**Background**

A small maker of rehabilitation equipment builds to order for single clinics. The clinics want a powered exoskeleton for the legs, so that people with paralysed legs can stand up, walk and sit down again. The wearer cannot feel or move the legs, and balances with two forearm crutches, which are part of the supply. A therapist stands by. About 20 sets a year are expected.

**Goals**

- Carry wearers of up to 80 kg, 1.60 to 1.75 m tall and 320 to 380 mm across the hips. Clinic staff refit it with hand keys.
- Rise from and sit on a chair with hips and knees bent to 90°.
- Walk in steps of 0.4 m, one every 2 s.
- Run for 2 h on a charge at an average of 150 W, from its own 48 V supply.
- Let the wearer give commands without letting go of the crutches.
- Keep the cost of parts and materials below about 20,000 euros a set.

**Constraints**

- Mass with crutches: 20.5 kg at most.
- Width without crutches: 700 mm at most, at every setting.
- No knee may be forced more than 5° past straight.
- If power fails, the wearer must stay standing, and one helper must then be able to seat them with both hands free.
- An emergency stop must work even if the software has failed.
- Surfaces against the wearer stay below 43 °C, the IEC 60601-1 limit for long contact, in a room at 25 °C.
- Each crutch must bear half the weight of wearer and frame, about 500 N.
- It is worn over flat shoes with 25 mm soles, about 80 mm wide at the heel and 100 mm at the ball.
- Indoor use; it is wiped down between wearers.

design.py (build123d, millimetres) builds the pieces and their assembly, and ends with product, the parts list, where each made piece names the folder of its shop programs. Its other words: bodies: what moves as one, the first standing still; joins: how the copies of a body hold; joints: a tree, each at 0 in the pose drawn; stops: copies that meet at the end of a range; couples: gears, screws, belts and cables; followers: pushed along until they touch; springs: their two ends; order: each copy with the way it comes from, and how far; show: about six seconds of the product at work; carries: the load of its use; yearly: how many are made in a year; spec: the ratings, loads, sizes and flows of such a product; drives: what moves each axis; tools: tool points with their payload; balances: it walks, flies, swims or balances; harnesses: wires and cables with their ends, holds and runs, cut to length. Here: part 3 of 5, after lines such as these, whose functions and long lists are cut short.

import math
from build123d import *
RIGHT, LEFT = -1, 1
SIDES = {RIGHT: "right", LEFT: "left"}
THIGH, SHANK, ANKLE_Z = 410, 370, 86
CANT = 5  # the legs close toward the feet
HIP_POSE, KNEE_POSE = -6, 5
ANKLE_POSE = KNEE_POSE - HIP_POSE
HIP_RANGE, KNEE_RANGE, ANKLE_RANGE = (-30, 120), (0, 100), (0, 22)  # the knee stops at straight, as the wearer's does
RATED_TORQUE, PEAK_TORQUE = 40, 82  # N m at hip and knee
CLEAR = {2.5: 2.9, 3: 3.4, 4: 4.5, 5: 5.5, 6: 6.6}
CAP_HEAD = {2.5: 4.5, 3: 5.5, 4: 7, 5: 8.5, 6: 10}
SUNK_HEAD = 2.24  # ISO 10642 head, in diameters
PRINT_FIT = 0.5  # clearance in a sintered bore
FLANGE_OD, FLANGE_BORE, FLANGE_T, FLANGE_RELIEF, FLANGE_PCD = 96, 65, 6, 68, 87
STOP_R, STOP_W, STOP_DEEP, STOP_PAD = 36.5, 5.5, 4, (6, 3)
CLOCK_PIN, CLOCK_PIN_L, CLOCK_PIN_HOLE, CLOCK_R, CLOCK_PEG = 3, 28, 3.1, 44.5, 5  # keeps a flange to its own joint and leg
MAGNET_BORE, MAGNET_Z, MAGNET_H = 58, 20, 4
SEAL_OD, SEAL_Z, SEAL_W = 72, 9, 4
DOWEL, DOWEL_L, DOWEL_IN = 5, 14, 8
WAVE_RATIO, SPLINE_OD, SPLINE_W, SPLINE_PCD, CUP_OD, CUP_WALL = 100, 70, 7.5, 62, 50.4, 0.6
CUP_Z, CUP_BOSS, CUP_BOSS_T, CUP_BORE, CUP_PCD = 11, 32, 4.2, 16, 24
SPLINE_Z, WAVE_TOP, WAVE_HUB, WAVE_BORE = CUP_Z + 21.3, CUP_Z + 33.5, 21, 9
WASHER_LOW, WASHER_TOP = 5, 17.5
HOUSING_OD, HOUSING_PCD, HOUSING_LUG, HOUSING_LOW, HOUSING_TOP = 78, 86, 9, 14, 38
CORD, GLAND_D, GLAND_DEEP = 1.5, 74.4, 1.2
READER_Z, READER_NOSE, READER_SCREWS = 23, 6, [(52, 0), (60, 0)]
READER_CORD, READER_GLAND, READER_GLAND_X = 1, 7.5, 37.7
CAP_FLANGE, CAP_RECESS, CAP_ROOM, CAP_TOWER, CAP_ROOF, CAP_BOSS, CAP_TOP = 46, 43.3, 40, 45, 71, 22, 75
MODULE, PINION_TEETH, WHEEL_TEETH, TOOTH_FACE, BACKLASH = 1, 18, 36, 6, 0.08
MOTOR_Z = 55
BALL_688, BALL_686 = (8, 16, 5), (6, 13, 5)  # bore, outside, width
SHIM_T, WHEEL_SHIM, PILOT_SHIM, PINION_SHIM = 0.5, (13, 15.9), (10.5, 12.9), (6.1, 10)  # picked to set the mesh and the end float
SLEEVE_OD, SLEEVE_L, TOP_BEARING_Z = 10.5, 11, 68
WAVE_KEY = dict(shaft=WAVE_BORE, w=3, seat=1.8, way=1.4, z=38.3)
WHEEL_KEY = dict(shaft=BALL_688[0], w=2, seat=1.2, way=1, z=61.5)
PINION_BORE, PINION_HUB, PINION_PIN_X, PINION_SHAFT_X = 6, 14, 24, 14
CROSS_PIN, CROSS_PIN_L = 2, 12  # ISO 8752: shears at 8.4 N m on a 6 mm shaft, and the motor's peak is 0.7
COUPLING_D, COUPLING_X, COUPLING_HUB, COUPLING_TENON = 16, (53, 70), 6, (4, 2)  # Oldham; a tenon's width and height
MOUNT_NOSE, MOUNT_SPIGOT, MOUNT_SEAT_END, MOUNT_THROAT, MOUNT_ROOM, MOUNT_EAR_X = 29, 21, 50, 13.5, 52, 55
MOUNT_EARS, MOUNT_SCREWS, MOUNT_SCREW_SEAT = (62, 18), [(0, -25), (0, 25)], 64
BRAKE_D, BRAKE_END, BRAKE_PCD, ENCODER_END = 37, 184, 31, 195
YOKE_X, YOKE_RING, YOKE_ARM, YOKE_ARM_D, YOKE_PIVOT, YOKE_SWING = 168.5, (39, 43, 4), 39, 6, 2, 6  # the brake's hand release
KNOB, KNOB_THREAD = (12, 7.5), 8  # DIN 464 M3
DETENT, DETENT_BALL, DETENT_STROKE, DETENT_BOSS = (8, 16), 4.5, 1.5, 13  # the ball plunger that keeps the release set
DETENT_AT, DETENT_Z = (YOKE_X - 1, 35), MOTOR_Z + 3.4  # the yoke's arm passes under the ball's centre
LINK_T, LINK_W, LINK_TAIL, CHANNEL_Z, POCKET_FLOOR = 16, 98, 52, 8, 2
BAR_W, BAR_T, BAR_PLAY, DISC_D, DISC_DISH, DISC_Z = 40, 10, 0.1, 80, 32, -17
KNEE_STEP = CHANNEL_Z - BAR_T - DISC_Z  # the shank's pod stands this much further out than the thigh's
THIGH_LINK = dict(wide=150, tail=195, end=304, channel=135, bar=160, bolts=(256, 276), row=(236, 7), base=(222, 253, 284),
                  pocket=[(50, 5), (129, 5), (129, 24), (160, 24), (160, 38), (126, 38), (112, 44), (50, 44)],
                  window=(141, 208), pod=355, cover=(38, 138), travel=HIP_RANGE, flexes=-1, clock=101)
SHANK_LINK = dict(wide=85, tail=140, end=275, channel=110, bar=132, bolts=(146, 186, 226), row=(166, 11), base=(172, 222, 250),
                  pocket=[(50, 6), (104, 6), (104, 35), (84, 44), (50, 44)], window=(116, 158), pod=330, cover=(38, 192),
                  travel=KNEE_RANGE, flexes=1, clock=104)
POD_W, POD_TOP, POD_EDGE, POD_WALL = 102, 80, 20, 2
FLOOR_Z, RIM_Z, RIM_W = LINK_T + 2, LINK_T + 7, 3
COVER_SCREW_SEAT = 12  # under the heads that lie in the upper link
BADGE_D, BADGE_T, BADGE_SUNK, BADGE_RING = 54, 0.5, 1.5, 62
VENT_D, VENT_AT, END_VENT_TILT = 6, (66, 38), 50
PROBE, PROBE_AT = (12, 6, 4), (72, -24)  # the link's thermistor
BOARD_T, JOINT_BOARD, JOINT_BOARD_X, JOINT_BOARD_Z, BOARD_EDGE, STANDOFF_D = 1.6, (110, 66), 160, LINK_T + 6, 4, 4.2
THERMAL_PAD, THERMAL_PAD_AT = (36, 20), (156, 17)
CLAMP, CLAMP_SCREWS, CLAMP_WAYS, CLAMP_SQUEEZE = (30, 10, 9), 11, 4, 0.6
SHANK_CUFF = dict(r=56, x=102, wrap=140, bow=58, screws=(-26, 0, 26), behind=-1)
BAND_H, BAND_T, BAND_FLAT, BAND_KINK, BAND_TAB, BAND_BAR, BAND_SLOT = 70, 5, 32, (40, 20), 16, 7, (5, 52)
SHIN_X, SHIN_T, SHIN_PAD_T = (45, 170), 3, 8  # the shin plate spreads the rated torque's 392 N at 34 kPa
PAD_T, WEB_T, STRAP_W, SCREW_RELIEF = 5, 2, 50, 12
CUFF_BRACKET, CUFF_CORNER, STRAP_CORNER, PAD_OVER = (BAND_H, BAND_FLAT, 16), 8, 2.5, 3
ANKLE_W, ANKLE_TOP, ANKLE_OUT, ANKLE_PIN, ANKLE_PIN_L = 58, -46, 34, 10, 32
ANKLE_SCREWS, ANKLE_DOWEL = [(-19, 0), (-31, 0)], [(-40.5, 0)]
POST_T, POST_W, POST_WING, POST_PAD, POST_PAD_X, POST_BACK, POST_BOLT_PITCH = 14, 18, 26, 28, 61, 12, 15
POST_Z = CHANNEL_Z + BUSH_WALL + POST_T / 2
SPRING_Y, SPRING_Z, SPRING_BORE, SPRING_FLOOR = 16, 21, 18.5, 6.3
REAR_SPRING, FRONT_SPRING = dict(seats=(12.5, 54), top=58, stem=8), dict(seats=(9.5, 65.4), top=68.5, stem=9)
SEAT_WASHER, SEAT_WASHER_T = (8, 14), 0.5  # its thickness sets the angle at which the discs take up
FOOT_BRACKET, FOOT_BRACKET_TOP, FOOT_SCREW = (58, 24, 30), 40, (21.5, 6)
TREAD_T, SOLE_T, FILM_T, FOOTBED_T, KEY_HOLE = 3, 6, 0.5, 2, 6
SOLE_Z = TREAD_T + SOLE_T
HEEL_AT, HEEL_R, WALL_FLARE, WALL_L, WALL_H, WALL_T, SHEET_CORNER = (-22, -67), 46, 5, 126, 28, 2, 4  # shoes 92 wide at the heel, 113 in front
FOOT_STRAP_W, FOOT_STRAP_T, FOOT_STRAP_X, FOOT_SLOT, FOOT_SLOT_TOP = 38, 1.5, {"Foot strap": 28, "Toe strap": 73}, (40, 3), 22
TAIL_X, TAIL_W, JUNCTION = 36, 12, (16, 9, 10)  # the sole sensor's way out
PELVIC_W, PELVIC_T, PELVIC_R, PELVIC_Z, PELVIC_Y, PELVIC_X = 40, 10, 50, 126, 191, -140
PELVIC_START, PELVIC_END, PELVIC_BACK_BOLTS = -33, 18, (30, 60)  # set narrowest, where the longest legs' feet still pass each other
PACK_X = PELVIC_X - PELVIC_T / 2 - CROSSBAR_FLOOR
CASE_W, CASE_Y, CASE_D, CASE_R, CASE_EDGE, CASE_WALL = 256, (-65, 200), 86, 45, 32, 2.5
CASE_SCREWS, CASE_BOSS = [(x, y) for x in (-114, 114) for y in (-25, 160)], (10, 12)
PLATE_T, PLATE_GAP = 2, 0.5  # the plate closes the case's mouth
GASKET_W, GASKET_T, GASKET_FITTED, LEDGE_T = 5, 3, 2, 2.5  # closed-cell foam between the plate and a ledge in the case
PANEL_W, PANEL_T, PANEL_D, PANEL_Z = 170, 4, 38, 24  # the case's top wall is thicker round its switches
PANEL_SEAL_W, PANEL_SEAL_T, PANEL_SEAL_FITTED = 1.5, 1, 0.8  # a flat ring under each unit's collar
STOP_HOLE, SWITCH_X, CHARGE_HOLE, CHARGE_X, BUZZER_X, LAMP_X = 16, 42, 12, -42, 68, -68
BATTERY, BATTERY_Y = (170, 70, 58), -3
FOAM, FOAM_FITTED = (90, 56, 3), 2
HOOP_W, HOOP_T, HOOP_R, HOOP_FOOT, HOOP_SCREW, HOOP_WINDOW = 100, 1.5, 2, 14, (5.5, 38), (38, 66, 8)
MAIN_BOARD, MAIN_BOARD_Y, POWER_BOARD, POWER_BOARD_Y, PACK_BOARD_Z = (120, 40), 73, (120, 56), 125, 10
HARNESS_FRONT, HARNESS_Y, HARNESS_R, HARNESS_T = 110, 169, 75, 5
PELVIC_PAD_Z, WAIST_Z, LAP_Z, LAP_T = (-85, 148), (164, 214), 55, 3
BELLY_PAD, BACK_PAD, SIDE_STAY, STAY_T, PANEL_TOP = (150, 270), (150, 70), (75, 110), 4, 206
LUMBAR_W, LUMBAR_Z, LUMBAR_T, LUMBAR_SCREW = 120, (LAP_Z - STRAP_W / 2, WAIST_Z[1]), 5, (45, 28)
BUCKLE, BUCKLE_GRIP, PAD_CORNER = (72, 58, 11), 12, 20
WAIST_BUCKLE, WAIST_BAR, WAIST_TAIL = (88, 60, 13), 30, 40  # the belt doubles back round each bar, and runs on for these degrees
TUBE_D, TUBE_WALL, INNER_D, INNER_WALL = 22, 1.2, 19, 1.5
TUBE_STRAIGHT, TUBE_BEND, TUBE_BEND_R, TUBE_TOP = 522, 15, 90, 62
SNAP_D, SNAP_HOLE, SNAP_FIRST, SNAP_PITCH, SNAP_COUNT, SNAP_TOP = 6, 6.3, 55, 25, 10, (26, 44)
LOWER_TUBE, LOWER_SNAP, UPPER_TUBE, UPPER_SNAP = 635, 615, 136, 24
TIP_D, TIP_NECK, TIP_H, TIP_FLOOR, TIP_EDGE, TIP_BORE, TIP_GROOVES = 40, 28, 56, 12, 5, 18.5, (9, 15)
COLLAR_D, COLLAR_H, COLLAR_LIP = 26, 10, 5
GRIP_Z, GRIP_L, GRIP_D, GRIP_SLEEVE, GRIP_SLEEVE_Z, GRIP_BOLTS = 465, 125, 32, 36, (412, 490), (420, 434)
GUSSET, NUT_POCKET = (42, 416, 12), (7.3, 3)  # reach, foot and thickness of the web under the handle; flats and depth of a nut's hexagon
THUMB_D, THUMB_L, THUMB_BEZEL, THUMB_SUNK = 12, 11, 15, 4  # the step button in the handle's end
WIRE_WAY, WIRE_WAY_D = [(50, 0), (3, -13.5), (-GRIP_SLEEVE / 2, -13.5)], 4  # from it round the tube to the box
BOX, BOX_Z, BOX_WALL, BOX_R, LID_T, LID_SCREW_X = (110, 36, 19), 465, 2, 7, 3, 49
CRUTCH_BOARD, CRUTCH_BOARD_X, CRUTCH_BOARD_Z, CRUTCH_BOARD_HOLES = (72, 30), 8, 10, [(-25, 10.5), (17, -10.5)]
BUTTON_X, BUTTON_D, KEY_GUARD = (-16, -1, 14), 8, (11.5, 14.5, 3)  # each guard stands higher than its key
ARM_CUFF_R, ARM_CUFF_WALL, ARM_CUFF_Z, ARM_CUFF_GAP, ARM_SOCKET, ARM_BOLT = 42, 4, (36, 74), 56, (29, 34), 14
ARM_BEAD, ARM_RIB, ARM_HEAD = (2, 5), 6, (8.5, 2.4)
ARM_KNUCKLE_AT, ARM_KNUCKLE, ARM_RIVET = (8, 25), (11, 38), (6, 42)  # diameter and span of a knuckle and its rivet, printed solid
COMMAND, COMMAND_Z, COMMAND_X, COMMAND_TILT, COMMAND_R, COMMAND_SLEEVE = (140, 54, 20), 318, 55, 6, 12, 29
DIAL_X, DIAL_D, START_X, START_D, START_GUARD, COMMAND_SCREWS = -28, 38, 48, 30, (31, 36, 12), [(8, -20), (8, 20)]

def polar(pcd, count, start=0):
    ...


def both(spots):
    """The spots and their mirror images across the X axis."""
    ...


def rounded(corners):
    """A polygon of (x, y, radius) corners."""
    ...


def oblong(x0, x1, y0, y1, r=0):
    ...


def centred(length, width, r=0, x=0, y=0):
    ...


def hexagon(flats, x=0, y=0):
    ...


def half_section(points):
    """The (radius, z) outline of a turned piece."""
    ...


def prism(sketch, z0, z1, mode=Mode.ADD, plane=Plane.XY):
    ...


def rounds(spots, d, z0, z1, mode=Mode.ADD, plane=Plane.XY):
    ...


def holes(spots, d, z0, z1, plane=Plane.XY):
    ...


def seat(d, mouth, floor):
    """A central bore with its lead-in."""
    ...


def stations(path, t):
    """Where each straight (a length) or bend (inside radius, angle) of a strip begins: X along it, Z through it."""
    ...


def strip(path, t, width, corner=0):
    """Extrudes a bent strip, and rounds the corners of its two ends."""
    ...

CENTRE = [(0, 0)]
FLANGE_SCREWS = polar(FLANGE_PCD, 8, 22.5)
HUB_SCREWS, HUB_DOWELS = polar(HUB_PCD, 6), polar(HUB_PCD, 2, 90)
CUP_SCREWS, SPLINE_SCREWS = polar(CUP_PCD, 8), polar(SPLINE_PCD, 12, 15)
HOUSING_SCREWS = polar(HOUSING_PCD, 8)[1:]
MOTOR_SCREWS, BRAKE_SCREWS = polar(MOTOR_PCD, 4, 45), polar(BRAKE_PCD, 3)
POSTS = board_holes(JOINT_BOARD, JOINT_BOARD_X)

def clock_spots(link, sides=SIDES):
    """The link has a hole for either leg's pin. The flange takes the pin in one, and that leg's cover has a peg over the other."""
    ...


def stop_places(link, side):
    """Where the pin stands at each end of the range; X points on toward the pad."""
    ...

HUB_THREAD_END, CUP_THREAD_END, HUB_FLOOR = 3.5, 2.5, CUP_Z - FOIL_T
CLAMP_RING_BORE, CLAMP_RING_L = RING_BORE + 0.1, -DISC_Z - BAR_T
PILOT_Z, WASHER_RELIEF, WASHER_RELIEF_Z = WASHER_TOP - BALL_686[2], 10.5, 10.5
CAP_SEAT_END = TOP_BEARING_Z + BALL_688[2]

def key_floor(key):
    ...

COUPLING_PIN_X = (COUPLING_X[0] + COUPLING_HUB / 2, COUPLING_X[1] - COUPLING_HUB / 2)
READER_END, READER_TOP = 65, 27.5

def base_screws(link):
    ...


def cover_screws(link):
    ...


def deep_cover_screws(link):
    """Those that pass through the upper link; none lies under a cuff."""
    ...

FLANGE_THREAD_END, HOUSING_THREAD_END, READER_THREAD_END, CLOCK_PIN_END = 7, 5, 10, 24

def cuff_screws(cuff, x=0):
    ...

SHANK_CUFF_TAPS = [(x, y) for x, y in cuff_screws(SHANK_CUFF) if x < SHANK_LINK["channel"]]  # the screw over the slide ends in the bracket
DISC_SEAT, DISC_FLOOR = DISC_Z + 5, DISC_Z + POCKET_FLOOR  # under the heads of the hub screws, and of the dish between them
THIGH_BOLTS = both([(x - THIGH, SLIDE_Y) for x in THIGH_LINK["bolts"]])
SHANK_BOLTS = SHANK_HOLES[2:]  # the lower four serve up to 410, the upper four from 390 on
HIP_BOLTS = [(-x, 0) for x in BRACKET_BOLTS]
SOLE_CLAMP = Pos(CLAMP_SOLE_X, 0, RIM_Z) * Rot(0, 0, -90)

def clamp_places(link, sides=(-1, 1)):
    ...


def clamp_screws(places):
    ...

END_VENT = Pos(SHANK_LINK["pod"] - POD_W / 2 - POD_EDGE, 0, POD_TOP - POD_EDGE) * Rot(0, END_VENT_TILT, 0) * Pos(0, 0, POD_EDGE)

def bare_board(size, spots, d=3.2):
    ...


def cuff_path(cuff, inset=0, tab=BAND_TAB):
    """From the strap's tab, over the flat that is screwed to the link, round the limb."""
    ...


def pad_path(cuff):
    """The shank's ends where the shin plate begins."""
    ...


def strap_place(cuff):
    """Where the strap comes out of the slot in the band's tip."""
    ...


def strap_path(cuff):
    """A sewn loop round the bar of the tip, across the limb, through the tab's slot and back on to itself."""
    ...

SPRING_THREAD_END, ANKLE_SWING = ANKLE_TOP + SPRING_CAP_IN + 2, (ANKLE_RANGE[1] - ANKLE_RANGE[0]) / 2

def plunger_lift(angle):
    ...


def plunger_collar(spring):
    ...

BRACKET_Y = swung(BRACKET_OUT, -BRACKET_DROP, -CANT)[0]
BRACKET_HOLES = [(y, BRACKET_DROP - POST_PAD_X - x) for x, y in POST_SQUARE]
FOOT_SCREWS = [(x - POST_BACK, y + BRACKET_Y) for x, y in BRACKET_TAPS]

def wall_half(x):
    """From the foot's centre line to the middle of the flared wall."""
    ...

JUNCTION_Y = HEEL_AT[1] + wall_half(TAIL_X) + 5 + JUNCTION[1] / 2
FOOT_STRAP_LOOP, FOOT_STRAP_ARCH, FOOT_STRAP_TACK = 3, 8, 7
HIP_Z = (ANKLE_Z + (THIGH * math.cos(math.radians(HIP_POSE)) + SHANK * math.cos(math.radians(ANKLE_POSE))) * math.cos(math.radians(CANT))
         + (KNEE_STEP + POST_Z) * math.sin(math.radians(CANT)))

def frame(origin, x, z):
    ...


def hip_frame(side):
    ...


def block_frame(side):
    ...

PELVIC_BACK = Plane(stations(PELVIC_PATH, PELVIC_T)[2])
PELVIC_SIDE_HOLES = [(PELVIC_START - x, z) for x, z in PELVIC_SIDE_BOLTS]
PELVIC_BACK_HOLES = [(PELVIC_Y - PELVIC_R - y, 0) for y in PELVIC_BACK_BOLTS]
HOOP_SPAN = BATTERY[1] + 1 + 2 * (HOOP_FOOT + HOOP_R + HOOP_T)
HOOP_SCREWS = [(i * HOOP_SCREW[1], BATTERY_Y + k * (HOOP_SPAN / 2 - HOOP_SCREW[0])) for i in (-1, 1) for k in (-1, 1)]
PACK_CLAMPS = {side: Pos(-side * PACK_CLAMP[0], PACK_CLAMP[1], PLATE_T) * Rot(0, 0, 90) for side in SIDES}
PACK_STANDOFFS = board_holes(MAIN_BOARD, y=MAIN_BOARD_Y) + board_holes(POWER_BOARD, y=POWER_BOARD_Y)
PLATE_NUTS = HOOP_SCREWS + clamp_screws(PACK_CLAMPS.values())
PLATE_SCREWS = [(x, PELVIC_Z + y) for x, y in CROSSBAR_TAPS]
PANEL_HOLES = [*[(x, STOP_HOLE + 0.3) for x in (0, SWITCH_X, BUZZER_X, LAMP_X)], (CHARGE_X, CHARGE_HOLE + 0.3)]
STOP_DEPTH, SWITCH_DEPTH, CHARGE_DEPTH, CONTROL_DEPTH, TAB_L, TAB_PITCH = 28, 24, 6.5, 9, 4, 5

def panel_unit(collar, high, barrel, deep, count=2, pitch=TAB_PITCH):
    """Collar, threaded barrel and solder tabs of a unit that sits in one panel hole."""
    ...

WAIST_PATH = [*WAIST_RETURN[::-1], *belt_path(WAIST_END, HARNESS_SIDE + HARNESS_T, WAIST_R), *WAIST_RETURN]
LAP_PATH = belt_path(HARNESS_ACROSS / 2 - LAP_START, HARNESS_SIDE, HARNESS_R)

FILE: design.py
def make_waist_belt():
    with BuildPart() as belt:
        strip(WAIST_PATH, WEB_T, STRAP_W, STRAP_CORNER)
    return belt.part


def make_lap_strap():
    with BuildPart() as strap:
        strip(LAP_PATH, LAP_T, STRAP_W, STRAP_CORNER)
    return strap.part


def pad_outline(size):
    return oblong(-size[0] / 2, size[0] / 2, -size[1], 0, PAD_CORNER)


def back_pad_outline():
    """Notched for the lumbar plate's upper screws."""
    with BuildSketch() as outline:
        add(pad_outline(BACK_PAD))
        with Locations(*[(side * LUMBAR_SCREW[0], -BACK_PAD[1]) for side in SIDES]):
            SlotCenterToCenter(2 * (PELVIC_Z + LUMBAR_SCREW[1] - PELVIC_PAD_Z[1]), SCREW_RELIEF, 90, mode=Mode.SUBTRACT)
    return outline.sketch


def flat_pad(outline, t):
    with BuildPart() as pad:
        prism(outline, 0, t)
    return pad.part


def make_belly_pad():
    return flat_pad(pad_outline(BELLY_PAD), HARNESS_T)


def make_back_pad():
    return flat_pad(back_pad_outline(), HARNESS_T)


def make_side_stay():
    return flat_pad(pad_outline(SIDE_STAY), STAY_T)


def make_waist_buckle():
    """Both halves, shut."""
    (length, width, thick), opening = WAIST_BUCKLE, 4 * WEB_T + 2
    with BuildPart() as buckle:
        prism(centred(length, width, 4), 0, thick)
        holes(both([(0, width / 2 + 8)]), 28, 0, thick)
        for side in SIDES:
            prism(centred(opening, STRAP_W + 1, x=side * WAIST_BAR), 0, thick, Mode.SUBTRACT)
            prism(centred(length - 2 * WAIST_BAR, STRAP_W + 1, x=side * length / 2), 0, 4 * WEB_T, Mode.SUBTRACT)
        rounds([(side * WAIST_BAR, 2 * WEB_T) for side in SIDES], 2 * WEB_T, 1 - width / 2, width / 2 - 1, plane=Plane.XZ)
    return buckle.part


def make_buckle():
    length, width, thick = BUCKLE
    with BuildPart() as buckle:
        prism(centred(length, width, 8), -thick / 2, thick / 2 - 2)
        prism(centred(length - 28, width - 14, 6), thick / 2 - 2, thick / 2)
        for side in (-1, 1):
            prism(centred(2 * BUCKLE_GRIP, STRAP_W + 1, x=side * length / 2), -LAP_T / 2, LAP_T / 2, Mode.SUBTRACT)
    return buckle.part


# Crutches

FOREARM = Pos(-TUBE_BEND_R, 0, TUBE_STRAIGHT) * Rot(0, -TUBE_BEND, 0) * Pos(TUBE_BEND_R, 0, 0)
SNAP_Z = [SNAP_FIRST + SNAP_PITCH * k for k in range(SNAP_COUNT)]


def make_crutch_main_tube():
    """The bolts cross it from side to side, where the hand's load does not stress it."""
    with BuildPart() as tube:
        with BuildSketch() as section:
            Circle(TUBE_D / 2)
            Circle(TUBE_D / 2 - TUBE_WALL, mode=Mode.SUBTRACT)
        extrude(amount=TUBE_STRAIGHT)
        revolve(Pos(0, 0, TUBE_STRAIGHT) * section.sketch, Axis((-TUBE_BEND_R, 0, TUBE_STRAIGHT), (0, -1, 0)), TUBE_BEND)
        prism(section.sketch, 0, TUBE_TOP, plane=Plane(FOREARM))
        holes([(0, z) for z in SNAP_Z], SNAP_HOLE, -TUBE_D, 0, Plane.YZ)
        holes([(0, z) for z in SNAP_TOP], SNAP_HOLE, -TUBE_D, 0, Plane(FOREARM * Plane.YZ.location))
        holes([(0, z) for z in (*GRIP_BOLTS, COMMAND_Z)], CLEAR[4], -TUBE_D, TUBE_D, Plane.XZ)
    return tube.part


def inner_tube(length, snap):
    rounds(CENTRE, INNER_D, 0, length)
    holes(CENTRE, INNER_D - 2 * INNER_WALL, 0, length)
    holes([(0, snap)], SNAP_HOLE, -INNER_D, 0, Plane.YZ)


def make_crutch_lower_tube():
    with BuildPart() as tube:
        inner_tube(LOWER_TUBE, LOWER_SNAP)
    return tube.part


ARM_BOLT_Z = UPPER_TUBE - ARM_SOCKET[1] + ARM_BOLT


def make_crutch_upper_tube():
    with BuildPart() as tube:
        inner_tube(UPPER_TUBE, UPPER_SNAP)
        holes([(0, ARM_BOLT_Z)], CLEAR[4], -INNER_D, INNER_D, Plane.YZ)
    return tube.part


def make_snap_button():
    leaf, wide, long = 0.5, 8, 38
    bed = math.sqrt((INNER_D - 2 * INNER_WALL) ** 2 - wide ** 2) / 2
    side = [(-bed, -5, 0), (-bed, 5, 2), (-2.5, long - 5, 2)]
    hollow = [(leaf - bed, -5, 0), (leaf - bed, 5, 1.5), (leaf - 2.5, long - 5 - leaf, 1.5)]
    opposite = lambda points: [(-x, z, r) for x, z, r in points]
    with BuildPart() as clip:
        prism(rounded(side + opposite(side)[::-1] + opposite(hollow) + hollow[::-1]), -wide / 2, wide / 2, plane=Plane.XZ)
        rounds(CENTRE, SNAP_D, -INNER_D / 2 - 3.2, -bed, plane=Plane.YZ)
        fillet(clip.edges().sort_by(Axis.X)[0], 1.5)
    return clip.part


def make_crutch_tip():
    with BuildPart() as tip:
        revolve(Plane.XZ * rounded([(0, 0, 0), (TIP_D / 2, 0, TIP_EDGE), (TIP_D / 2, 22, 2), (TIP_D / 2 - 2.5, 25, 2),
                                    (TIP_NECK / 2, TIP_H, 2), (0, TIP_H, 0)]), Axis.Z)
        for z in TIP_GROOVES:
            revolve(Plane.XZ * centred(2.4, 2, 0.8, TIP_D / 2, z), Axis.Z, mode=Mode.SUBTRACT)
        holes(CENTRE, TIP_BORE, TIP_FLOOR, TIP_H)  # the rubber is stretched on to the tube
    return tip.part


def make_crutch_collar():
    with BuildPart() as collar:
        rounds(CENTRE, COLLAR_D, -COLLAR_LIP, COLLAR_H)
        chamfer(collar.edges().filter_by(GeomType.CIRCLE), 0.8)
        holes(CENTRE, TUBE_D + PRINT_FIT, 0, COLLAR_H)
        holes(CENTRE, INNER_D + PRINT_FIT, -COLLAR_LIP, 0)
    return collar.part


BOX_FRAME = frame((-GRIP_SLEEVE / 2, 0, BOX_Z), (0, 0, 1), (-1, 0, 0))
BOX_SCREWS, BOX_SCREW_PILOT, BOX_SCREW_CLEAR = [(-38, -10), (18, 10)], 2.2, 3.3


def make_crutch_grip():
    r, root, (reach, foot, web) = GRIP_D / 2, GRIP_SLEEVE / 2, GUSSET
    handle = rounded([(0, 0, 0), (r + 1, 0, 0), (r + 1, root + 1, 0), (r - 1.5, root + 8, 15), (r, 72, 200), (r - 2, GRIP_L - 14, 10),
                      (r + 1, GRIP_L - 7, 3), (r + 1, GRIP_L, 4), (0, GRIP_L, 0)])
    along = frame((0, 0, GRIP_Z), (0, 0, -1), (1, 0, 0))
    with BuildPart() as grip:
        prism(centred(GRIP_SLEEVE, GRIP_SLEEVE, 6), *GRIP_SLEEVE_Z)
        revolve(along * (Plane.XZ * handle), Axis((0, 0, GRIP_Z), (1, 0, 0)))
        prism(rounded([(0, foot, 0), (root, foot, 0), (root + 6, GRIP_Z - r - 4, 16), (reach, GRIP_Z - r + 4, 0), (0, GRIP_Z, 0)]),
              -web / 2, web / 2, plane=Plane.XZ)
        holes([(0, GRIP_Z)], THUMB_D + PRINT_FIT, WIRE_WAY[0][0] - 2, GRIP_L, Plane.YZ)
        holes([(0, GRIP_Z)], THUMB_BEZEL + 5, GRIP_L - THUMB_SUNK, GRIP_L, Plane.YZ)
        for start, end in zip(WIRE_WAY, WIRE_WAY[1:]):
            step = Vector(end) - Vector(start)
            holes(CENTRE, WIRE_WAY_D, -1, step.length + 1, Plane((*start, GRIP_Z), z_dir=step))
        seat(TUBE_D + PRINT_FIT, *GRIP_SLEEVE_Z[::-1])
        holes([(0, z) for z in GRIP_BOLTS], CLEAR[4], -root, root, Plane.XZ)
        for z in GRIP_BOLTS:
            prism(hexagon(NUT_POCKET[0], y=z), -root, NUT_POCKET[1] - root, Mode.SUBTRACT, Plane.XZ)
        holes(BOX_SCREWS, BOX_SCREW_PILOT, 0, -9, Plane(BOX_FRAME))
    return grip.part


def make_thumb_button():
    with BuildPart() as button:
        rounds(CENTRE, THUMB_D, -THUMB_L, 0)
        rounds(CENTRE, THUMB_BEZEL, 0, 1.5)
        rounds(CENTRE, THUMB_D - 2, 1.5, THUMB_SUNK - 1)
    return button.part


def make_forearm_cuff():
    """The socket stands behind the ring, so that the whole bore is free for the arm."""
    r, (low, top), (socket, deep) = ARM_CUFF_R + ARM_CUFF_WALL, ARM_CUFF_Z, ARM_SOCKET
    middle, rim = ARM_CUFF_R + socket / 2 + PRINT_FIT, r + ARM_BEAD[0]
    side = lambda drop: rounded([(-socket / 2, low - 12, 0), (25, low - 12, 10), (47, low + 4, 20), (middle + rim, low + 4, 0),
                                 (middle + rim, top - drop, 0), (43, top - drop, 40), (-socket / 2, top - 36 - drop, 0)])
    with BuildPart() as cuff:
        rounds([(middle, 0)], 2 * rim, low - 12, top)
        prism(side(ARM_BEAD[1]), -rim, rim, Mode.SUBTRACT, Plane.XZ)
        rounds([(middle, 0)], 2 * r, low - 12, top)
        prism(centred(socket, ARM_RIB), deep, top)
        prism(side(0), -rim, rim, Mode.INTERSECT, Plane.XZ)
        prism(rounded([(-socket / 2, -socket / 2, 9), (socket / 2, -socket / 2, 2), (socket / 2, socket / 2, 2), (-socket / 2, socket / 2, 9)]),
              0, deep + ARM_CUFF_WALL)
        for d, span in (ARM_KNUCKLE, ARM_RIVET):
            rounds([ARM_KNUCKLE_AT], d, -span / 2, span / 2, plane=Plane.XZ)
        fillet([e for e in cuff.edges(Select.LAST).filter_by(GeomType.CIRCLE) if abs(e.center().Y) > ARM_RIVET[1] / 2 - 0.1], 1.5)
        holes([(middle, 0)], 2 * ARM_CUFF_R, low - 12, top)
        prism(centred(r, ARM_CUFF_GAP, x=middle + r), 0, top, Mode.SUBTRACT)
        seat(INNER_D + PRINT_FIT, 0, deep)
        holes([(0, ARM_BOLT)], CLEAR[4], -socket, socket, Plane.YZ)
        holes([(0, ARM_BOLT)], ARM_HEAD[0], socket / 2 - ARM_HEAD[1], socket, Plane.YZ)
    return cuff.part


TAPPING_PILOT, TAPPING_CLEAR = 1.7, 2.5
LID_SCREWS = [(-LID_SCREW_X, 9), (LID_SCREW_X, -9)]

BOX_POSTS = [(CRUTCH_BOARD_X + x, y) for x, y in CRUTCH_BOARD_HOLES]
BOX_NOTCH = (-5, 5, 8)  # place across, width, depth


def make_button_box():
    length, width, deep = BOX
    with BuildPart() as box:
        prism(centred(length, width, BOX_R), 0, deep)
        prism(centred(length - 2 * BOX_WALL, width - 2 * BOX_WALL, BOX_R - BOX_WALL), BOX_WALL, deep, Mode.SUBTRACT)
        for spots, top in ((LID_SCREWS, deep), (BOX_POSTS, CRUTCH_BOARD_Z)):
            rounds(spots, 6, BOX_WALL, top)
            holes(spots, TAPPING_PILOT, top, top - 7.5)
        holes(BOX_SCREWS, BOX_SCREW_CLEAR, 0, BOX_WALL)
        prism(centred(10, WIRE_WAY_D + 1, 2, GRIP_Z - BOX_Z - 3, WIRE_WAY[-1][1] + 0.5), 0, BOX_WALL, Mode.SUBTRACT)
        prism(centred(BOX_NOTCH[1], 2 * BOX_NOTCH[2], 2, BOX_NOTCH[0], deep), -length / 2, BOX_WALL - length / 2, Mode.SUBTRACT, Plane.YZ)
    return box.part


def guards(spots, size, z):
    bore, outside, high = size
    rounds(spots, outside, z, z + high)
    holes(spots, bore, z, z + high)


def make_button_box_lid():
    with BuildPart() as lid:
        prism(centred(*BOX[:2], BOX_R), 0, LID_T)
        fillet(lid.edges().group_by(Axis.Z)[-1], 2)
        guards([(x, 0) for x in BUTTON_X], KEY_GUARD, LID_T)
        holes([(x, 0) for x in BUTTON_X], BUTTON_D + 0.8, 0, LID_T)
        holes(LID_SCREWS, TAPPING_CLEAR, 0, LID_T)
    return lid.part


def make_crutch_board():
    return bare_board(CRUTCH_BOARD, CRUTCH_BOARD_HOLES, 2.7)


def make_crutch_button():
    with BuildPart() as button:
        prism(centred(6, 6), 0, 3.6)
        rounds(CENTRE, 3.5, 3.6, 6)
        rounds(CENTRE, BUTTON_D, 6, 12.5)
        fillet(button.edges().sort_by(Axis.Z)[-1], 1)
    return button.part


COMMAND_PLACE = frame((-COMMAND_SLEEVE / 2, 0, COMMAND_Z), (0, -1, 0), (-1, 0, 0)) * Rot(0, 0, COMMAND_TILT) * Pos(COMMAND_X, 0, 0)
COMMAND_NOTCH_X = -38


def make_command_bracket():
    with BuildPart() as bracket:
        prism(centred(COMMAND_SLEEVE, COMMAND_SLEEVE, 9), COMMAND_Z - 26, COMMAND_Z + 26)
        prism(centred(*COMMAND[:2], COMMAND_R), -1, LID_T, plane=Plane(COMMAND_PLACE))
        seat(TUBE_D + PRINT_FIT, COMMAND_Z + 26, COMMAND_Z - 26)
        holes([(0, COMMAND_Z)], CLEAR[4], -COMMAND_SLEEVE, COMMAND_SLEEVE, Plane.XZ)
        holes(COMMAND_SCREWS, TAPPING_CLEAR, -1, LID_T, Plane(COMMAND_PLACE))
    return bracket.part


def make_command_housing():
    length, width, deep = COMMAND
    with BuildPart() as housing:
        prism(centred(length, width, COMMAND_R), 0, deep)
        fillet(housing.edges().group_by(Axis.Z)[-1], 3)
        prism(centred(length - 2 * BOX_WALL, width - 2 * BOX_WALL, COMMAND_R - BOX_WALL), 0, deep - BOX_WALL, Mode.SUBTRACT)
        rounds(COMMAND_SCREWS, 6, 0, deep - BOX_WALL)
        holes(COMMAND_SCREWS, TAPPING_PILOT, 0, 7.5)
        guards([(START_X, 0)], START_GUARD, deep)
        holes([(DIAL_X, 0), (START_X, 0)], STOP_HOLE + PRINT_FIT, 0, deep)
        prism(centred(14, BOX_NOTCH[1], 2, 0, COMMAND_NOTCH_X), width / 2 - BOX_WALL, width / 2, Mode.SUBTRACT, Plane.ZX)
    return housing.part


def make_mode_switch():
    with BuildPart() as switch:
        panel_unit(22, 2, STOP_HOLE, CONTROL_DEPTH)
        holes(CENTRE, 6.05, -6, 2)
    return switch.part


def make_mode_dial():
    with BuildPart() as dial:
        rounds(CENTRE, DIAL_D, 2.5, 13)
        fillet(dial.edges().sort_by(Axis.Z)[-1], 2)
        holes(polar(DIAL_D + 4, 12), 6, 2.5, 13)
        rounds(CENTRE, 6, -6, 2.5)
    return dial.part


def make_start_button():
    with BuildPart() as button:
        panel_unit(START_D, 6, STOP_HOLE, CONTROL_DEPTH)
        rounds(CENTRE, START_D - 8, 6, 11)
        fillet(button.edges().sort_by(Axis.Z)[-1], 4)
    return button.part


# Standard fasteners

def hex_socket(flats, top, deep):
    prism(hexagon(flats), top - deep, top, Mode.SUBTRACT)


def shank(d, length):
    return [(0, -length), (0.38 * d, -length), (d / 2, 0.12 * d - length)]


def cap_screw(d, length):
    r = CAP_HEAD[d] / 2
    with BuildPart() as screw:
        revolve(half_section([*shank(d, length), (d / 2, 0), (r, 0), (r, 0.9 * d), (0.9 * r, d), (0, d)]), Axis.Z)
        hex_socket(0.8 * d, d, 0.55 * d)
    return screw.part


def button_screw(d, length):
    with BuildPart() as screw:
        revolve(Plane.XZ * rounded([*[(r, z, 0) for r, z in shank(d, length)], (d / 2, 0, 0), (0.95 * d, 0, 0),
                                    (0.95 * d, 0.55 * d, 0.5 * d), (0, 0.55 * d, 0)]), Axis.Z)
        hex_socket(0.6 * d, 0.55 * d, 0.35 * d)
    return screw.part


def sunk_screw(d, length):
    r = SUNK_HEAD * d / 2
    with BuildPart() as screw:
        revolve(half_section([*shank(d, length), (d / 2, d / 2 - r), (r, 0), (0, 0)]), Axis.Z)
        hex_socket(0.63 * d, 0, 0.44 * d)
    return screw.part


def tapping_screw(d, length):
    with BuildPart() as screw:
        revolve(Plane.XZ * rounded([(0, -length, 0), (0.1 * d, -length, 0), (d / 2, 0.8 * d - length, 0), (d / 2, 0, 0), (0.95 * d, 0, 0),
                                    (0.95 * d, 0.83 * d, 0.35 * d), (0, 0.83 * d, 0)]), Axis.Z)
        for size in ((d, 0.2 * d), (0.2 * d, d)):
            prism(centred(*size), 0.4 * d, d, Mode.SUBTRACT)
    return screw.part


def dowel(d, length):
    with BuildPart() as pin:
        rounds(CENTRE, d, 0, length)
        chamfer(pin.edges().filter_by(GeomType.CIRCLE), d / 10)
    return pin.part


def make_dowel():
    return dowel(DOWEL, DOWEL_L)


def make_clocking_pin():
    return dowel(CLOCK_PIN, CLOCK_PIN_L)


def make_spring_pin():
    with BuildPart() as pin:
        rounds(CENTRE, CROSS_PIN, -CROSS_PIN_L / 2, CROSS_PIN_L / 2)
        chamfer(pin.edges().filter_by(GeomType.CIRCLE), 0.2)
        holes(CENTRE, 0.6 * CROSS_PIN, -CROSS_PIN_L, CROSS_PIN_L)
        prism(oblong(0, CROSS_PIN, -0.12, 0.12), -CROSS_PIN_L, CROSS_PIN_L, Mode.SUBTRACT)
    return pin.part


def make_release_knob():
    (head, high), rim = KNOB, 2.5
    with BuildPart() as knob:
        revolve(half_section([*shank(3, KNOB_THREAD), (1.5, 0), (YOKE_ARM_D / 2, 0), (YOKE_ARM_D / 2, high - rim), (head / 2, high - rim),
                              (head / 2, high), (0, high)]), Axis.Z)
        holes(polar(head, 24), 0.6, high - rim, high)
    return knob.part


def make_ankle_pin():
    return dowel(ANKLE_PIN, ANKLE_PIN_L)


def make_insert():
    with BuildPart() as insert:
        rounds(CENTRE, 4, -5, 0)
        holes(CENTRE, 3, -5, 0)
    return insert.part


def make_clinch_nut():
    with BuildPart() as nut:
        rounds(CENTRE, 6.3, 0, 1.5)
        rounds(CENTRE, STANDOFF_D, -0.9, 0)
        holes(CENTRE, 3, -0.9, 1.5)
    return nut.part


def make_lock_nut():
    with BuildPart() as nut:
        with BuildSketch():
            RegularPolygon(3.5, 6, major_radius=False)
        extrude(amount=3.2)
        rounds(CENTRE, 6.4, 3.2, 5)
        holes(CENTRE, 4, 0, 5)
    return nut.part


# Assembly: every copy is numbered, placed, given its body and its step in one go
# Screws in metal go in with medium thread locker, and the gearbox's spigots with flange sealant

PLACES, BODIES, JOINS, ORDER = {}, {"pelvis": []}, [], []
JOINTS, STOPS, COUPLES, FOLLOWERS, DRIVES, SPRINGS = [], [], [], [], [], []
UP, DOWN, ALONG, BACK = (0, 0, 1), (0, 0, -1), (1, 0, 0), (-1, 0, 0)
FLIP = Rot(180, 0, 0)
CRUTCHES_AWAY = {"right crutch": 600, "left crutch": 600}


class Bench:
    """One frame of one body, and the list of steps in which its pieces are put."""

    def __init__(self, body, place=Location(), steps=None):
        self.body, self.place, self.steps = body, place, [] if steps is None else steps

    def on(self, place=Location(), body=None):
        return Bench(body or self.body, self.place * place, self.steps)

    def aside(self, place=Location(), body=None):
        return Bench(body or self.body, self.place * place)

    def point(self, *at):
        return [round(v, 3) for v in (self.place * Pos(*at)).position]

    def way(self, *along):
        return [round(v, 6) for v in (self.place * Pos(*along)).position - self.place.position]

    def add(self, name, *places, body=None):
        known = PLACES.setdefault(name, [])
        first = len(known)
        known += [self.place * place for place in places or [Location()]]
        names = [f"{name}-{k + 1}" for k in range(first, len(known))]
        BODIES.setdefault(body or self.body, []).extend(names)
        return names

    def step(self, names, way=UP, travel=60):
        self.steps.append({"put": names, "from": self.way(*way), "travel": travel} if self.steps else {"put": names})
        return names

    def put(self, name, *places, way=UP, travel=60, body=None, **joined):
        names = self.step(self.add(name, *places, body=body), way, travel)
        JOINS.extend([copy, other, how] for how, others in joined.items() for other in others for copy in names)
        return names

    def thread(self, name, place):
        names = self.add(name, place)
        self.steps.append({"put": names, "in_place": "threaded"})
        return names

    def unit(self, fixed, moving, body, place=Location(), way=UP):
        """A bought unit whose second part moves with another body."""
        return self.step(self.add(fixed, place) + self.add(moving, place, body=body), way)

    def screws(self, name, spots, z, way=UP, **more):
        return self.put(name, *[Pos(x, y, z) * (FLIP if way == DOWN else Location()) for x, y in spots], way=way, travel=45, **more)

    def take(self, name, group, way=UP, travel=80):
        self.steps.append({"group": name, "steps": group.steps})
        self.step(["@" + name], way, travel)

    def joint(self, name, on, moves, kind="hinge", at=(0, 0, 0), axis=UP, **more):
        JOINTS.append({"name": name, "type": kind, "on": on, "moves": moves, "at": self.point(*at), "axis": self.way(*axis), **more})
        return JOINTS[-1]


def ball_bearing(bench, name, z, way, turning, fixed):
    return bench.on(body=fixed).unit(f"{name} outer ring", f"{name} inner ring", turning, Pos(0, 0, z), way)


def input_group(shaft_side, limb):
    shaft = shaft_side.put("Input shaft")
    keys = [frame((0, key_floor(key), key["z"]), UP, (0, 1, 0)) for key in (WAVE_KEY, WHEEL_KEY)]
    shaft_side.put("Wave generator key", keys[0], way=(0, 1, 0), travel=10)
    generator = shaft_side.put("Wave generator", Pos(0, 0, SPLINE_Z))
    shaft_side.put("Spacer sleeve", Pos(0, 0, WAVE_TOP))
    shaft_side.put("Wheel key", keys[1], way=(0, 1, 0), travel=10)
    wheel = shaft_side.put("Bevel wheel", Pos(0, 0, MOTOR_Z))
    for name, z, way in (("Ball bearing", TOP_BEARING_Z, UP), ("Pilot bearing", PILOT_Z, DOWN)):
        JOINS.append([ball_bearing(shaft_side, name, z, way, shaft_side.body, limb)[1], *shaft, "press"])
    return generator + wheel


def cross_pin(bench, x, through):
    bench.put("Spring pin", Pos(0, 0, x) * Plane.YZ.location, way=ALONG, travel=20, press=through)


def motor_group(case, name):
    rotor = case.on(body=f"{name} rotor")
    mount = case.put("Motor mount")
    rings = [ball_bearing(case, "Ball bearing", MOUNT_SEAT_END - BALL_688[2], DOWN, rotor.body, case.body)]
    rotor.put("Spacer sleeve", Pos(0, 0, MOUNT_NOSE + BALL_688[2]), way=DOWN)
    rings.append(ball_bearing(case, "Ball bearing", MOUNT_NOSE, DOWN, rotor.body, case.body))
    driven = rotor.aside()
    shaft = driven.put("Pinion shaft")
    cross_pin(driven, COUPLING_PIN_X[0], shaft + driven.put("Coupling hub", Pos(0, 0, COUPLING_X[0])))
    case.take(f"{name} pinion shaft", driven)
    JOINS.extend(join for outer, inner in rings for join in ([outer, *mount, "glue"], [inner, *shaft, "press"]))  # retaining compound
    rotor.put("Pinion shim", Pos(0, 0, MOUNT_NOSE - SHIM_T), way=DOWN)
    pinion = rotor.put("Bevel pinion", way=DOWN)
    cross_pin(rotor, PINION_PIN_X, shaft + pinion)
    rotor.put("Coupling disc")
    driving = case.aside()
    motor = driving.unit("Motor", "Motor rotor", rotor.body)
    nose = driving.on(Rot(0, 0, 90), rotor.body)
    cross_pin(nose, COUPLING_PIN_X[1], motor[1:] + nose.put("Coupling hub", frame((0, 0, COUPLING_X[1]), ALONG, DOWN), way=DOWN))
    case.take(f"{name} motor with hub", driving)
    case.screws("Cap screw M3x14", MOTOR_SCREWS, MOUNT_SCREW_SEAT, DOWN)
    brake = case.add("Brake") + case.add("Brake yoke", body=f"{name} release")
    case.step(brake + rotor.add("Brake disc"))
    JOINS.append([case.unit("Motor encoder", "Encoder disc", rotor.body)[1], motor[1], "press"])
    case.screws("Cap screw M2.5x35", BRAKE_SCREWS, ENCODER_END)
    return pinion, motor


MOTOR_FRAME = frame((0, 0, MOTOR_Z), UP, ALONG)


def drive(joint, above, disc, limb, side):
    """Builds a link with its drive aside, and bolts its hub to the disc of the link above."""
    name = f"{SIDES[side]} {joint}"
    link, pose = (THIGH_LINK, HIP_POSE) if joint == "hip" else (SHANK_LINK, KNEE_POSE)
    sense, travel = side * link["flexes"], [end - pose for end in link["travel"]]
    pins = above.screws("Dowel", HUB_DOWELS + [(-STOP_R, 0)], DISC_Z, glue=disc)  # m6 in H7, with retaining compound
    pod = Bench(f"{SIDES[side]} {limb}", above.place * Rot(0, 0, sense * pose))
    output = Bench(above.body, above.place, pod.steps)
    plate = pod.put(f"Upper {limb} link")
    pod.put("Output seal", Pos(0, 0, SEAL_Z), press=plate)
    pod.unit("Output bearing outer ring", "Output bearing inner ring", above.body, way=DOWN)
    pod.screws("Clocking pin", clock_spots(link, [side]), CLOCK_PIN_END, DOWN, glue=plate)
    flange = pod.put(f"{name.capitalize()} flange", way=DOWN)
    pod.screws("Sunk screw M3x12", FLANGE_SCREWS, -FLANGE_T, DOWN)
    pads = pod.on(Pos(0, 0, -FLANGE_T)).put("Stop pad", *stop_places(link, side), way=DOWN, glue=flange)
    hub = output.put("Output hub")
    output.put("Clamp ring", Pos(0, 0, -CLAMP_RING_L), way=DOWN)
    output.put("Magnet ring", Pos(0, 0, MAGNET_Z), glue=hub)
    output.put("Friction foil", Pos(0, 0, HUB_FLOOR))
    cup = output.put("Flexspline", Pos(0, 0, CUP_Z))
    output.put("Cup washer")
    output.screws("Cap screw M3x14", CUP_SCREWS, WASHER_TOP)
    output.put("Pilot shim", Pos(0, 0, PILOT_Z - SHIM_T))
    pod.put("Link thermistor", Pos(*PROBE_AT, POCKET_FLOOR), glue=plate)
    tray = pod.aside()
    base = tray.put(f"{limb.title()} pod base")
    tray.put("Short standoff", *[Pos(x, y, LINK_T) for x, y in POSTS], way=DOWN, press=base)
    pod.take(f"{name} pod base", tray)
    pod.screws("Button screw M4x8", base_screws(link), FLOOR_Z)
    pod.put("Gear housing")
    pod.put("Reader O-ring", frame((READER_GLAND_X + READER_CORD / 2, 0, READER_Z), UP, ALONG), way=ALONG, travel=15)
    pod.put("Angle reader", way=ALONG, travel=15)
    pod.screws("Cap screw M3x16", READER_SCREWS, READER_TOP)
    pod.put("Circular spline", Pos(0, 0, SPLINE_Z))
    pod.screws("Cap screw M3x14", SPLINE_SCREWS, SPLINE_Z + SPLINE_W)
    shaft_side = pod.aside(body=f"{name} input")
    generator, wheel = input_group(shaft_side, pod.body)
    pod.take(f"{name} input", shaft_side)
    pod.put("Wheel shim", Pos(0, 0, CAP_SEAT_END))
    pod.put("Cap O-ring", Pos(0, 0, HOUSING_TOP - GLAND_DEEP / 2))
    pod.put("Gear cap")
    pod.screws("Cap screw M4x40", HOUSING_SCREWS, CAP_FLANGE)
    pod.put("Thermal pad", Pos(*THERMAL_PAD_AT, FLOOR_Z), glue=base)
    pod.put("Joint board", Pos(JOINT_BOARD_X, 0, JOINT_BOARD_Z))
    pod.screws("Button screw M3x6", POSTS, JOINT_BOARD_Z + BOARD_T)
    motor_side = pod.aside(MOTOR_FRAME)
    pinion, motor = motor_group(motor_side, name)
    pod.take(f"{name} motor", motor_side, ALONG, 45)
    pod.on(MOTOR_FRAME).screws("Cap screw M4x16", MOUNT_SCREWS, MOUNT_EAR_X)
    above.take(f"{name} drive", pod)
    above.screws("Cap screw M5x14", HUB_SCREWS, DISC_SEAT, DOWN)

    pod.joint(name, above.body, pod.body, axis=(0, 0, sense), range=travel, after=CRUTCHES_AWAY)
    STOPS.extend({"joint": name, "at": end, "between": [pins[-1], pad]} for end, pad in zip(travel, pads))
    pod.joint(f"{name} input", pod.body, f"{name} input")
    motor_side.joint(f"{name} rotor", pod.body, f"{name} rotor")
    COUPLES.append({"follows": f"{name} input", "drive": name, "ratio": sense * WAVE_RATIO, "between": [generator, *cup], "unit": True})
    COUPLES.append({"follows": f"{name} rotor", "drive": f"{name} input", "ratio": -WHEEL_TEETH / PINION_TEETH, "between": [*pinion, wheel]})
    DRIVES.append({"joint": name, "by": motor, "rated": RATED_TORQUE, "peak": PEAK_TORQUE, "speed": 139, "brake": True})
    return Bench(pod.body, pod.place, ORDER)


def foot_group(sole, side):
    over = Location() if side == LEFT else FLIP
    plate = sole.put(f"{SIDES[side].title()} foot plate", Pos(0, 0, TREAD_T))
    heel = frame((HEEL_AT[0] - HEEL_R - WALL_T, side * HEEL_AT[1], SOLE_Z + WALL_H / 2), (0, 1, 0), ALONG)
    wall = heel * stations([WALL_L, (HEEL_R, 90 - WALL_FLARE)], WALL_T)[2].inverse()
    sole.put("Heel wall", wall, weld=plate)  # TIG stitches with 5356 rod, none within 30 mm of the bracket
    bracket = sole.on(Pos(-POST_BACK, side * BRACKET_Y, SOLE_Z) * Rot(-side * CANT, 0, 0) * Rot(0, 0, 90 - 90 * side))
    bracket.put("Foot bracket")
    sole.screws("Sunk screw M5x16", [(x, side * y) for x, y in FOOT_SCREWS], TREAD_T, DOWN)
    sole.put("Tread", Pos(0, 0, TREAD_T / 2) * over, way=DOWN, glue=plate)
    film = sole.put("Sole sensor", Pos(0, 0, SOLE_Z + FILM_T / 2) * over, glue=plate)
    sole.put("Sole junction", Pos(TAIL_X, side * JUNCTION_Y, SOLE_Z + FILM_T), glue=film)
    sole.put("Footbed", Pos(0, 0, SOLE_Z + FILM_T + FOOTBED_T / 2) * over, glue=film)
    for name, x in FOOT_STRAP_X.items():  # the short end is then bar-tacked to the strap itself
        y, z = HEEL_AT[1] - wall_half(x) + FOOT_STRAP_LOOP + FOOT_STRAP_T, SOLE_Z + FOOT_SLOT_TOP + FOOT_STRAP_T + FOOT_STRAP_TACK
        sole.thread(name, frame((x, side * y, z), DOWN, (0, -side, 0)))
    return bracket


def ankle_spring(end, side, post, front):
    """A plunger on one wing of the post: the front one bears the wearer's lean, and the rear one lifts the toe."""
    name = f"{SIDES[side]} {'front' if front else 'rear'} plunger"
    bore = end.on(frame((0, -side * SPRING_Y if front else side * SPRING_Y, SPRING_Z), UP, BACK))
    sizes = FRONT_SPRING if front else REAR_SPRING
    low, top = sizes["seats"]
    if front:
        bore.put("Seat washer", Pos(0, 0, SPRING_FLOOR), travel=45)
    plunger = bore.put("Stack plunger" if front else "Ankle plunger", body=name, travel=50)
    spring = bore.put("Disc spring stack" if front else "Ankle spring", Pos(0, 0, low), travel=65)
    bore.put("Stack cap" if front else "Spring cap", travel=35)
    seated = SPRING_FLOOR + (SEAT_WASHER_T if front else 0) - plunger_collar(sizes)[0]
    bore.joint(name, end.body, name, "slide", range=[seated, plunger_lift(ANKLE_SWING)])
    FOLLOWERS.append({"joint": name, "between": plunger + post, "toward": -1})
    SPRINGS.append({"copy": spring[0], "from": [name, bore.point(0, 0, low)], "to": [end.body, bore.point(0, 0, top)]})
    return plunger


def ankle(lower, side):
    name, foot = f"{SIDES[side]} ankle", f"{SIDES[side]} foot"
    end = lower.aside()
    link = end.put("Lower shank link")
    end.put("Ankle pin", Pos(0, 0, CHANNEL_Z - BAR_T), glue=link)  # both pins m6 in H7, with retaining compound
    end.screws("Dowel", ANKLE_DOWEL, CHANNEL_Z - DOWEL_L / 2, glue=link)
    head = end.aside(Pos(0, 0, POST_Z) * (Location() if side == LEFT else FLIP), foot)
    post = head.put("Ankle post")
    for way in (UP, DOWN):
        head.screws("Ankle bush", CENTRE, way[2] * POST_T / 2, way, press=post)
    end.take(f"{name} post", head)
    fitting = end.put("Ankle fitting")
    end.screws("Sunk screw M5x20", ANKLE_SCREWS, CHANNEL_Z - BAR_T, DOWN)
    travel = [angle - ANKLE_POSE for angle in ANKLE_RANGE]
    hinge = end.joint(name, end.body, foot, at=(0, 0, POST_Z), axis=(0, 0, -side), range=travel,
                      after={**CRUTCHES_AWAY, f"{SIDES[side]} hip": 10, f"{SIDES[side]} knee": 70})
    STOPS.extend({"joint": name, "at": angle, "between": post + fitting} for angle in travel)
    ankle_spring(end, side, post, True)
    hinge["holds_by"] = ankle_spring(end, side, post, False) + post
    lower.take(name, end, DOWN, 30)
    lower.screws("Sunk screw M5x16", SHANK_BOLTS, CHANNEL_Z - BAR_T, DOWN)
    sole = Bench(foot, Pos(*end.point(0, 0, POST_Z)[:2]))
    bracket = Bench(foot, foot_group(sole, side).place, ORDER)
    bracket.take(foot, sole, DOWN, 35)
    bracket.on(Plane.XZ.location).screws("Sunk screw M6x20", BRACKET_HOLES, -FOOT_BRACKET[1] / 2, DOWN)
    return sole


def leg(side):
    pelvis = Bench("pelvis", Location(), ORDER)
    bar = pelvis.on(frame((PELVIC_START, side * (PELVIC_Y + PELVIC_T / 2), HIP_Z + PELVIC_Z), BACK, (0, -side, 0)))
    bar.put("Pelvic bar", way=BACK)
    bar.on(PELVIC_BACK.location).screws("Sunk screw M6x16", PELVIC_BACK_HOLES, PELVIC_T)
    pelvis.on(block_frame(side)).put(f"{SIDES[side].title()} hip block", way=DOWN)
    bar.screws("Sunk screw M6x16", PELVIC_SIDE_HOLES, PELVIC_T)
    hip = pelvis.on(hip_frame(side))
    disc = hip.put("Hip bracket", way=DOWN)
    hip.screws("Sunk screw M6x20", HIP_BOLTS, DISC_Z, DOWN)
    thigh = drive("hip", hip, disc, "thigh", side)
    knee = thigh.on(Pos(THIGH, 0, KNEE_STEP))
    disc = knee.put("Lower thigh link", way=DOWN)
    knee.screws("Sunk screw M5x16", THIGH_BOLTS, DISC_Z, DOWN)
    lower = drive("knee", knee, disc, "shank", side)
    return thigh, lower, ankle(lower.on(Pos(SHANK, 0, 0)), side)


def cable_clamps(side):
    """From the pack to the sole. Those on the left pods' rear walls are turned about, so that the legs' loops mirror each other."""
    turned = lambda place: place * Rot(0, 0, 180) if side == LEFT and place is not SOLE_CLAMP else place
    seats = [PACK.on(PACK_CLAMPS[side])]
    seats += [pod.on(turned(place)) for pod, link in zip(LEGS[side], (THIGH_LINK, SHANK_LINK)) for place in clamp_places(link, [side])]
    clamps = []
    for bench in seats:
        clamps.append((bench, bench.put("Cable clamp", travel=20)[0]))
        bench.screws("Cap screw M3x14", clamp_screws([Location()]), CLAMP[2])
    outer_face = frame((0, (side * (CLAMP[1] + GASKET_T) + GASKET_T) / 2, 0), ALONG, (0, -1, 0))
    seats[0].put("Cable seal", outer_face, travel=20, glue=[clamps[0][1]])
    return clamps


def release_detent(shell, skin, name, side):
    """The ball bears on the yoke's arm to either side of its crest: it keeps the brake on against knocks, and off with 10 N against 5."""
    (x, y), lever, yoke = DETENT_AT, f"{name} release", BODIES[f"{name} release"][:1]
    ball_z = MOTOR_Z + math.sqrt(((YOKE_ARM_D + DETENT_BALL) / 2) ** 2 - (YOKE_X - x) ** 2)
    bore, home = shell.on(Pos(x, side * y, 0)), DETENT_Z + DETENT_BALL / 2 - ball_z
    plunger, ball = bore.add("Ball plunger", Pos(0, 0, DETENT_Z)), bore.add("Plunger ball", Pos(0, 0, ball_z), body=f"{name} detent")
    bore.step(plunger + ball, DOWN)
    JOINS.append([*plunger, *skin, "glue"])
    shell.joint(lever, shell.body, lever, at=(YOKE_X, 0, MOTOR_Z), axis=(0, 0, side), range=[0, YOKE_SWING], holds_by=ball + yoke)
    bore.joint(f"{name} detent", shell.body, f"{name} detent", "slide", (0, 0, ball_z), range=[home - DETENT_STROKE, home])
    FOLLOWERS.append({"joint": f"{name} detent", "between": ball + yoke, "toward": -1})


def cover(pod, link, limb, joint, side):
    shell = pod.aside()
    skin = shell.put(f"{SIDES[side].title()} {limb} cover")
    shell.screws("Insert", cover_screws(link), FLOOR_Z, DOWN, press=skin)
    shell.put("Vent", frame((VENT_AT[0], -side * POD_W / 2, VENT_AT[1]), ALONG, (0, -side, 0)), way=(0, -side, 0), glue=skin)
    if link is SHANK_LINK:
        shell.on(END_VENT).put("End vent", glue=skin)
    shell.put("Badge disc", Pos(0, 0, POD_TOP - BADGE_SUNK), glue=skin)
    release_detent(shell, skin, f"{SIDES[side]} {joint}", side)
    pod.take(f"{SIDES[side]} {limb} cover", shell)
    pod.screws("Cap screw M3x12", deep_cover_screws(link), COVER_SCREW_SEAT, DOWN)
    pod.screws("Button screw M3x8", cover_screws(link)[len(deep_cover_screws(link)):], LINK_T, DOWN)
    pod.on(frame((YOKE_X, side * YOKE_ARM, MOTOR_Z), ALONG, (0, side, 0)), f"{SIDES[side]} {joint} release").put("Release knob", travel=30)


def cuff(pod, sizes, limb, side, z):
    toward = side * sizes["behind"]
    flat = pod.on(frame((sizes["x"], -toward * BAND_FLAT / 2, z), (0, toward, 0), DOWN))
    shell = flat.aside()
    tab = stations(cuff_path(sizes), BAND_T)[2].inverse()
    band = shell.put(f"{limb.title()} band", tab)
    if sizes is SHANK_CUFF:
        shin = shell.on(Pos(BAND_FLAT - PAD_OVER, toward * (sum(SHIN_X) / 2 - sizes["x"]), BAND_T))
        shin.put("Shin pad", Pos(0, 0, SHIN_T), way=(-2, 0, 1), glue=shin.put("Shin plate", way=(-2, 0, 1), glue=band))
    shell.put(f"{limb.title()} pad", Pos(0, 0, BAND_T) * stations(pad_path(sizes), PAD_T)[2].inverse(), way=(-1, 0, 1), glue=band)
    flat.take(f"{SIDES[side]} {limb} cuff", shell, UP, 15)
    for spot in cuff_screws(sizes):
        pod.screws("Button screw M5x30" if spot in SHANK_CUFF_TAPS else "Button screw M5x14", [spot], z - BAND_T, DOWN)
    # One end is bar-tacked in a loop, and the other closes by hook and loop
    flat.thread(f"{limb.title()} strap", tab * strap_place(sizes) * stations(strap_path(sizes), WEB_T)[4].inverse())


def panel_part(panel, name, x, wall, moving=None):
    if moving:
        part = panel.unit(name, moving, moving.lower(), Pos(x, 0, 0))
    else:
        part = panel.put(name, Pos(x, 0, 0))
    panel.put("Panel nut M16", Pos(x, 0, -wall), way=DOWN, travel=35)
    return part


PACK_FRAME = frame((PACK_X, 0, HIP_Z), (0, -1, 0), BACK)
PANEL_FRAME = frame((0, CASE_Y[1] + PANEL_SEAL_FITTED, PANEL_Z), ALONG, (0, 1, 0))
PANEL_GRIP, CHARGE_SEAT = PANEL_T + PANEL_SEAL_FITTED, PANEL_T + 2 * PANEL_SEAL_FITTED

def back_pack(pack):
    chassis = pack.aside()
    plate = chassis.put("Back plate")
    chassis.put("Long standoff", *[Pos(x, y) for x, y in PACK_STANDOFFS], way=DOWN, press=plate)
    chassis.screws("Clinch nut", PLATE_NUTS, 0, DOWN, press=plate)
    for name in ("Upper gasket", "Lower gasket"):
        chassis.put(name, Pos(0, 0, PLATE_T), glue=plate)
    for name, y in (("Main board", MAIN_BOARD_Y), ("Power board", POWER_BOARD_Y)):
        chassis.put(name, Pos(0, y, PACK_BOARD_Z))
    chassis.screws("Button screw M3x6", PACK_STANDOFFS, PACK_BOARD_Z + BOARD_T)
    chassis.put("Battery", Pos(0, BATTERY_Y, PLATE_T))
    lined = chassis.aside(Pos(0, BATTERY_Y, PLATE_T))
    hoop = lined.put("Battery hoop", frame((0, -HOOP_SPAN / 2, 0), (0, 1, 0), UP))
    lined.put("Battery foam", Pos(0, 0, BATTERY[2] + FOAM_FITTED - FOAM[2]), way=DOWN, travel=70, glue=hoop)
    chassis.take("battery hoop", lined, UP, 70)
    chassis.screws("Button screw M3x6", HOOP_SCREWS, PLATE_T + HOOP_T)
    pack.take("back pack", chassis)
    pack.screws("Button screw M5x10", PLATE_SCREWS, PLATE_T)


def back_case(pack):
    shell = pack.aside()
    shell.screws("Insert", CASE_SCREWS, PLATE_T, DOWN, press=shell.put("Back case"))
    panel = shell.on(PANEL_FRAME)
    sunk_in = (PANEL_SEAL_T - PANEL_SEAL_FITTED) / 2
    panel.put("Panel seal M16", *[Pos(x, 0, -PANEL_SEAL_FITTED - sunk_in) for x, _ in PANEL_HOLES[:-1]])
    button = panel_part(panel, "Stop button", 0, PANEL_GRIP, moving="Stop button head")
    panel.joint("emergency stop", "pelvis", "stop button head", "slide", range=[-4, 0], holds_by=button)
    for name, x in (("Main switch", SWITCH_X), ("Buzzer", BUZZER_X), ("Battery lamp", LAMP_X)):
        panel_part(panel, name, x, PANEL_GRIP)
    panel.put("Panel seal M12", Pos(CHARGE_X, 0, -CHARGE_SEAT - sunk_in), way=DOWN, travel=20)
    panel.put("Charge socket", Pos(CHARGE_X, 0, -CHARGE_SEAT), way=DOWN, travel=20)
    panel.put("Panel nut M12", Pos(CHARGE_X, 0, -PANEL_SEAL_FITTED) * FLIP)
    pack.take("back case", shell, UP, 100)
    pack.screws("Button screw M3x8", CASE_SCREWS, 0, DOWN)
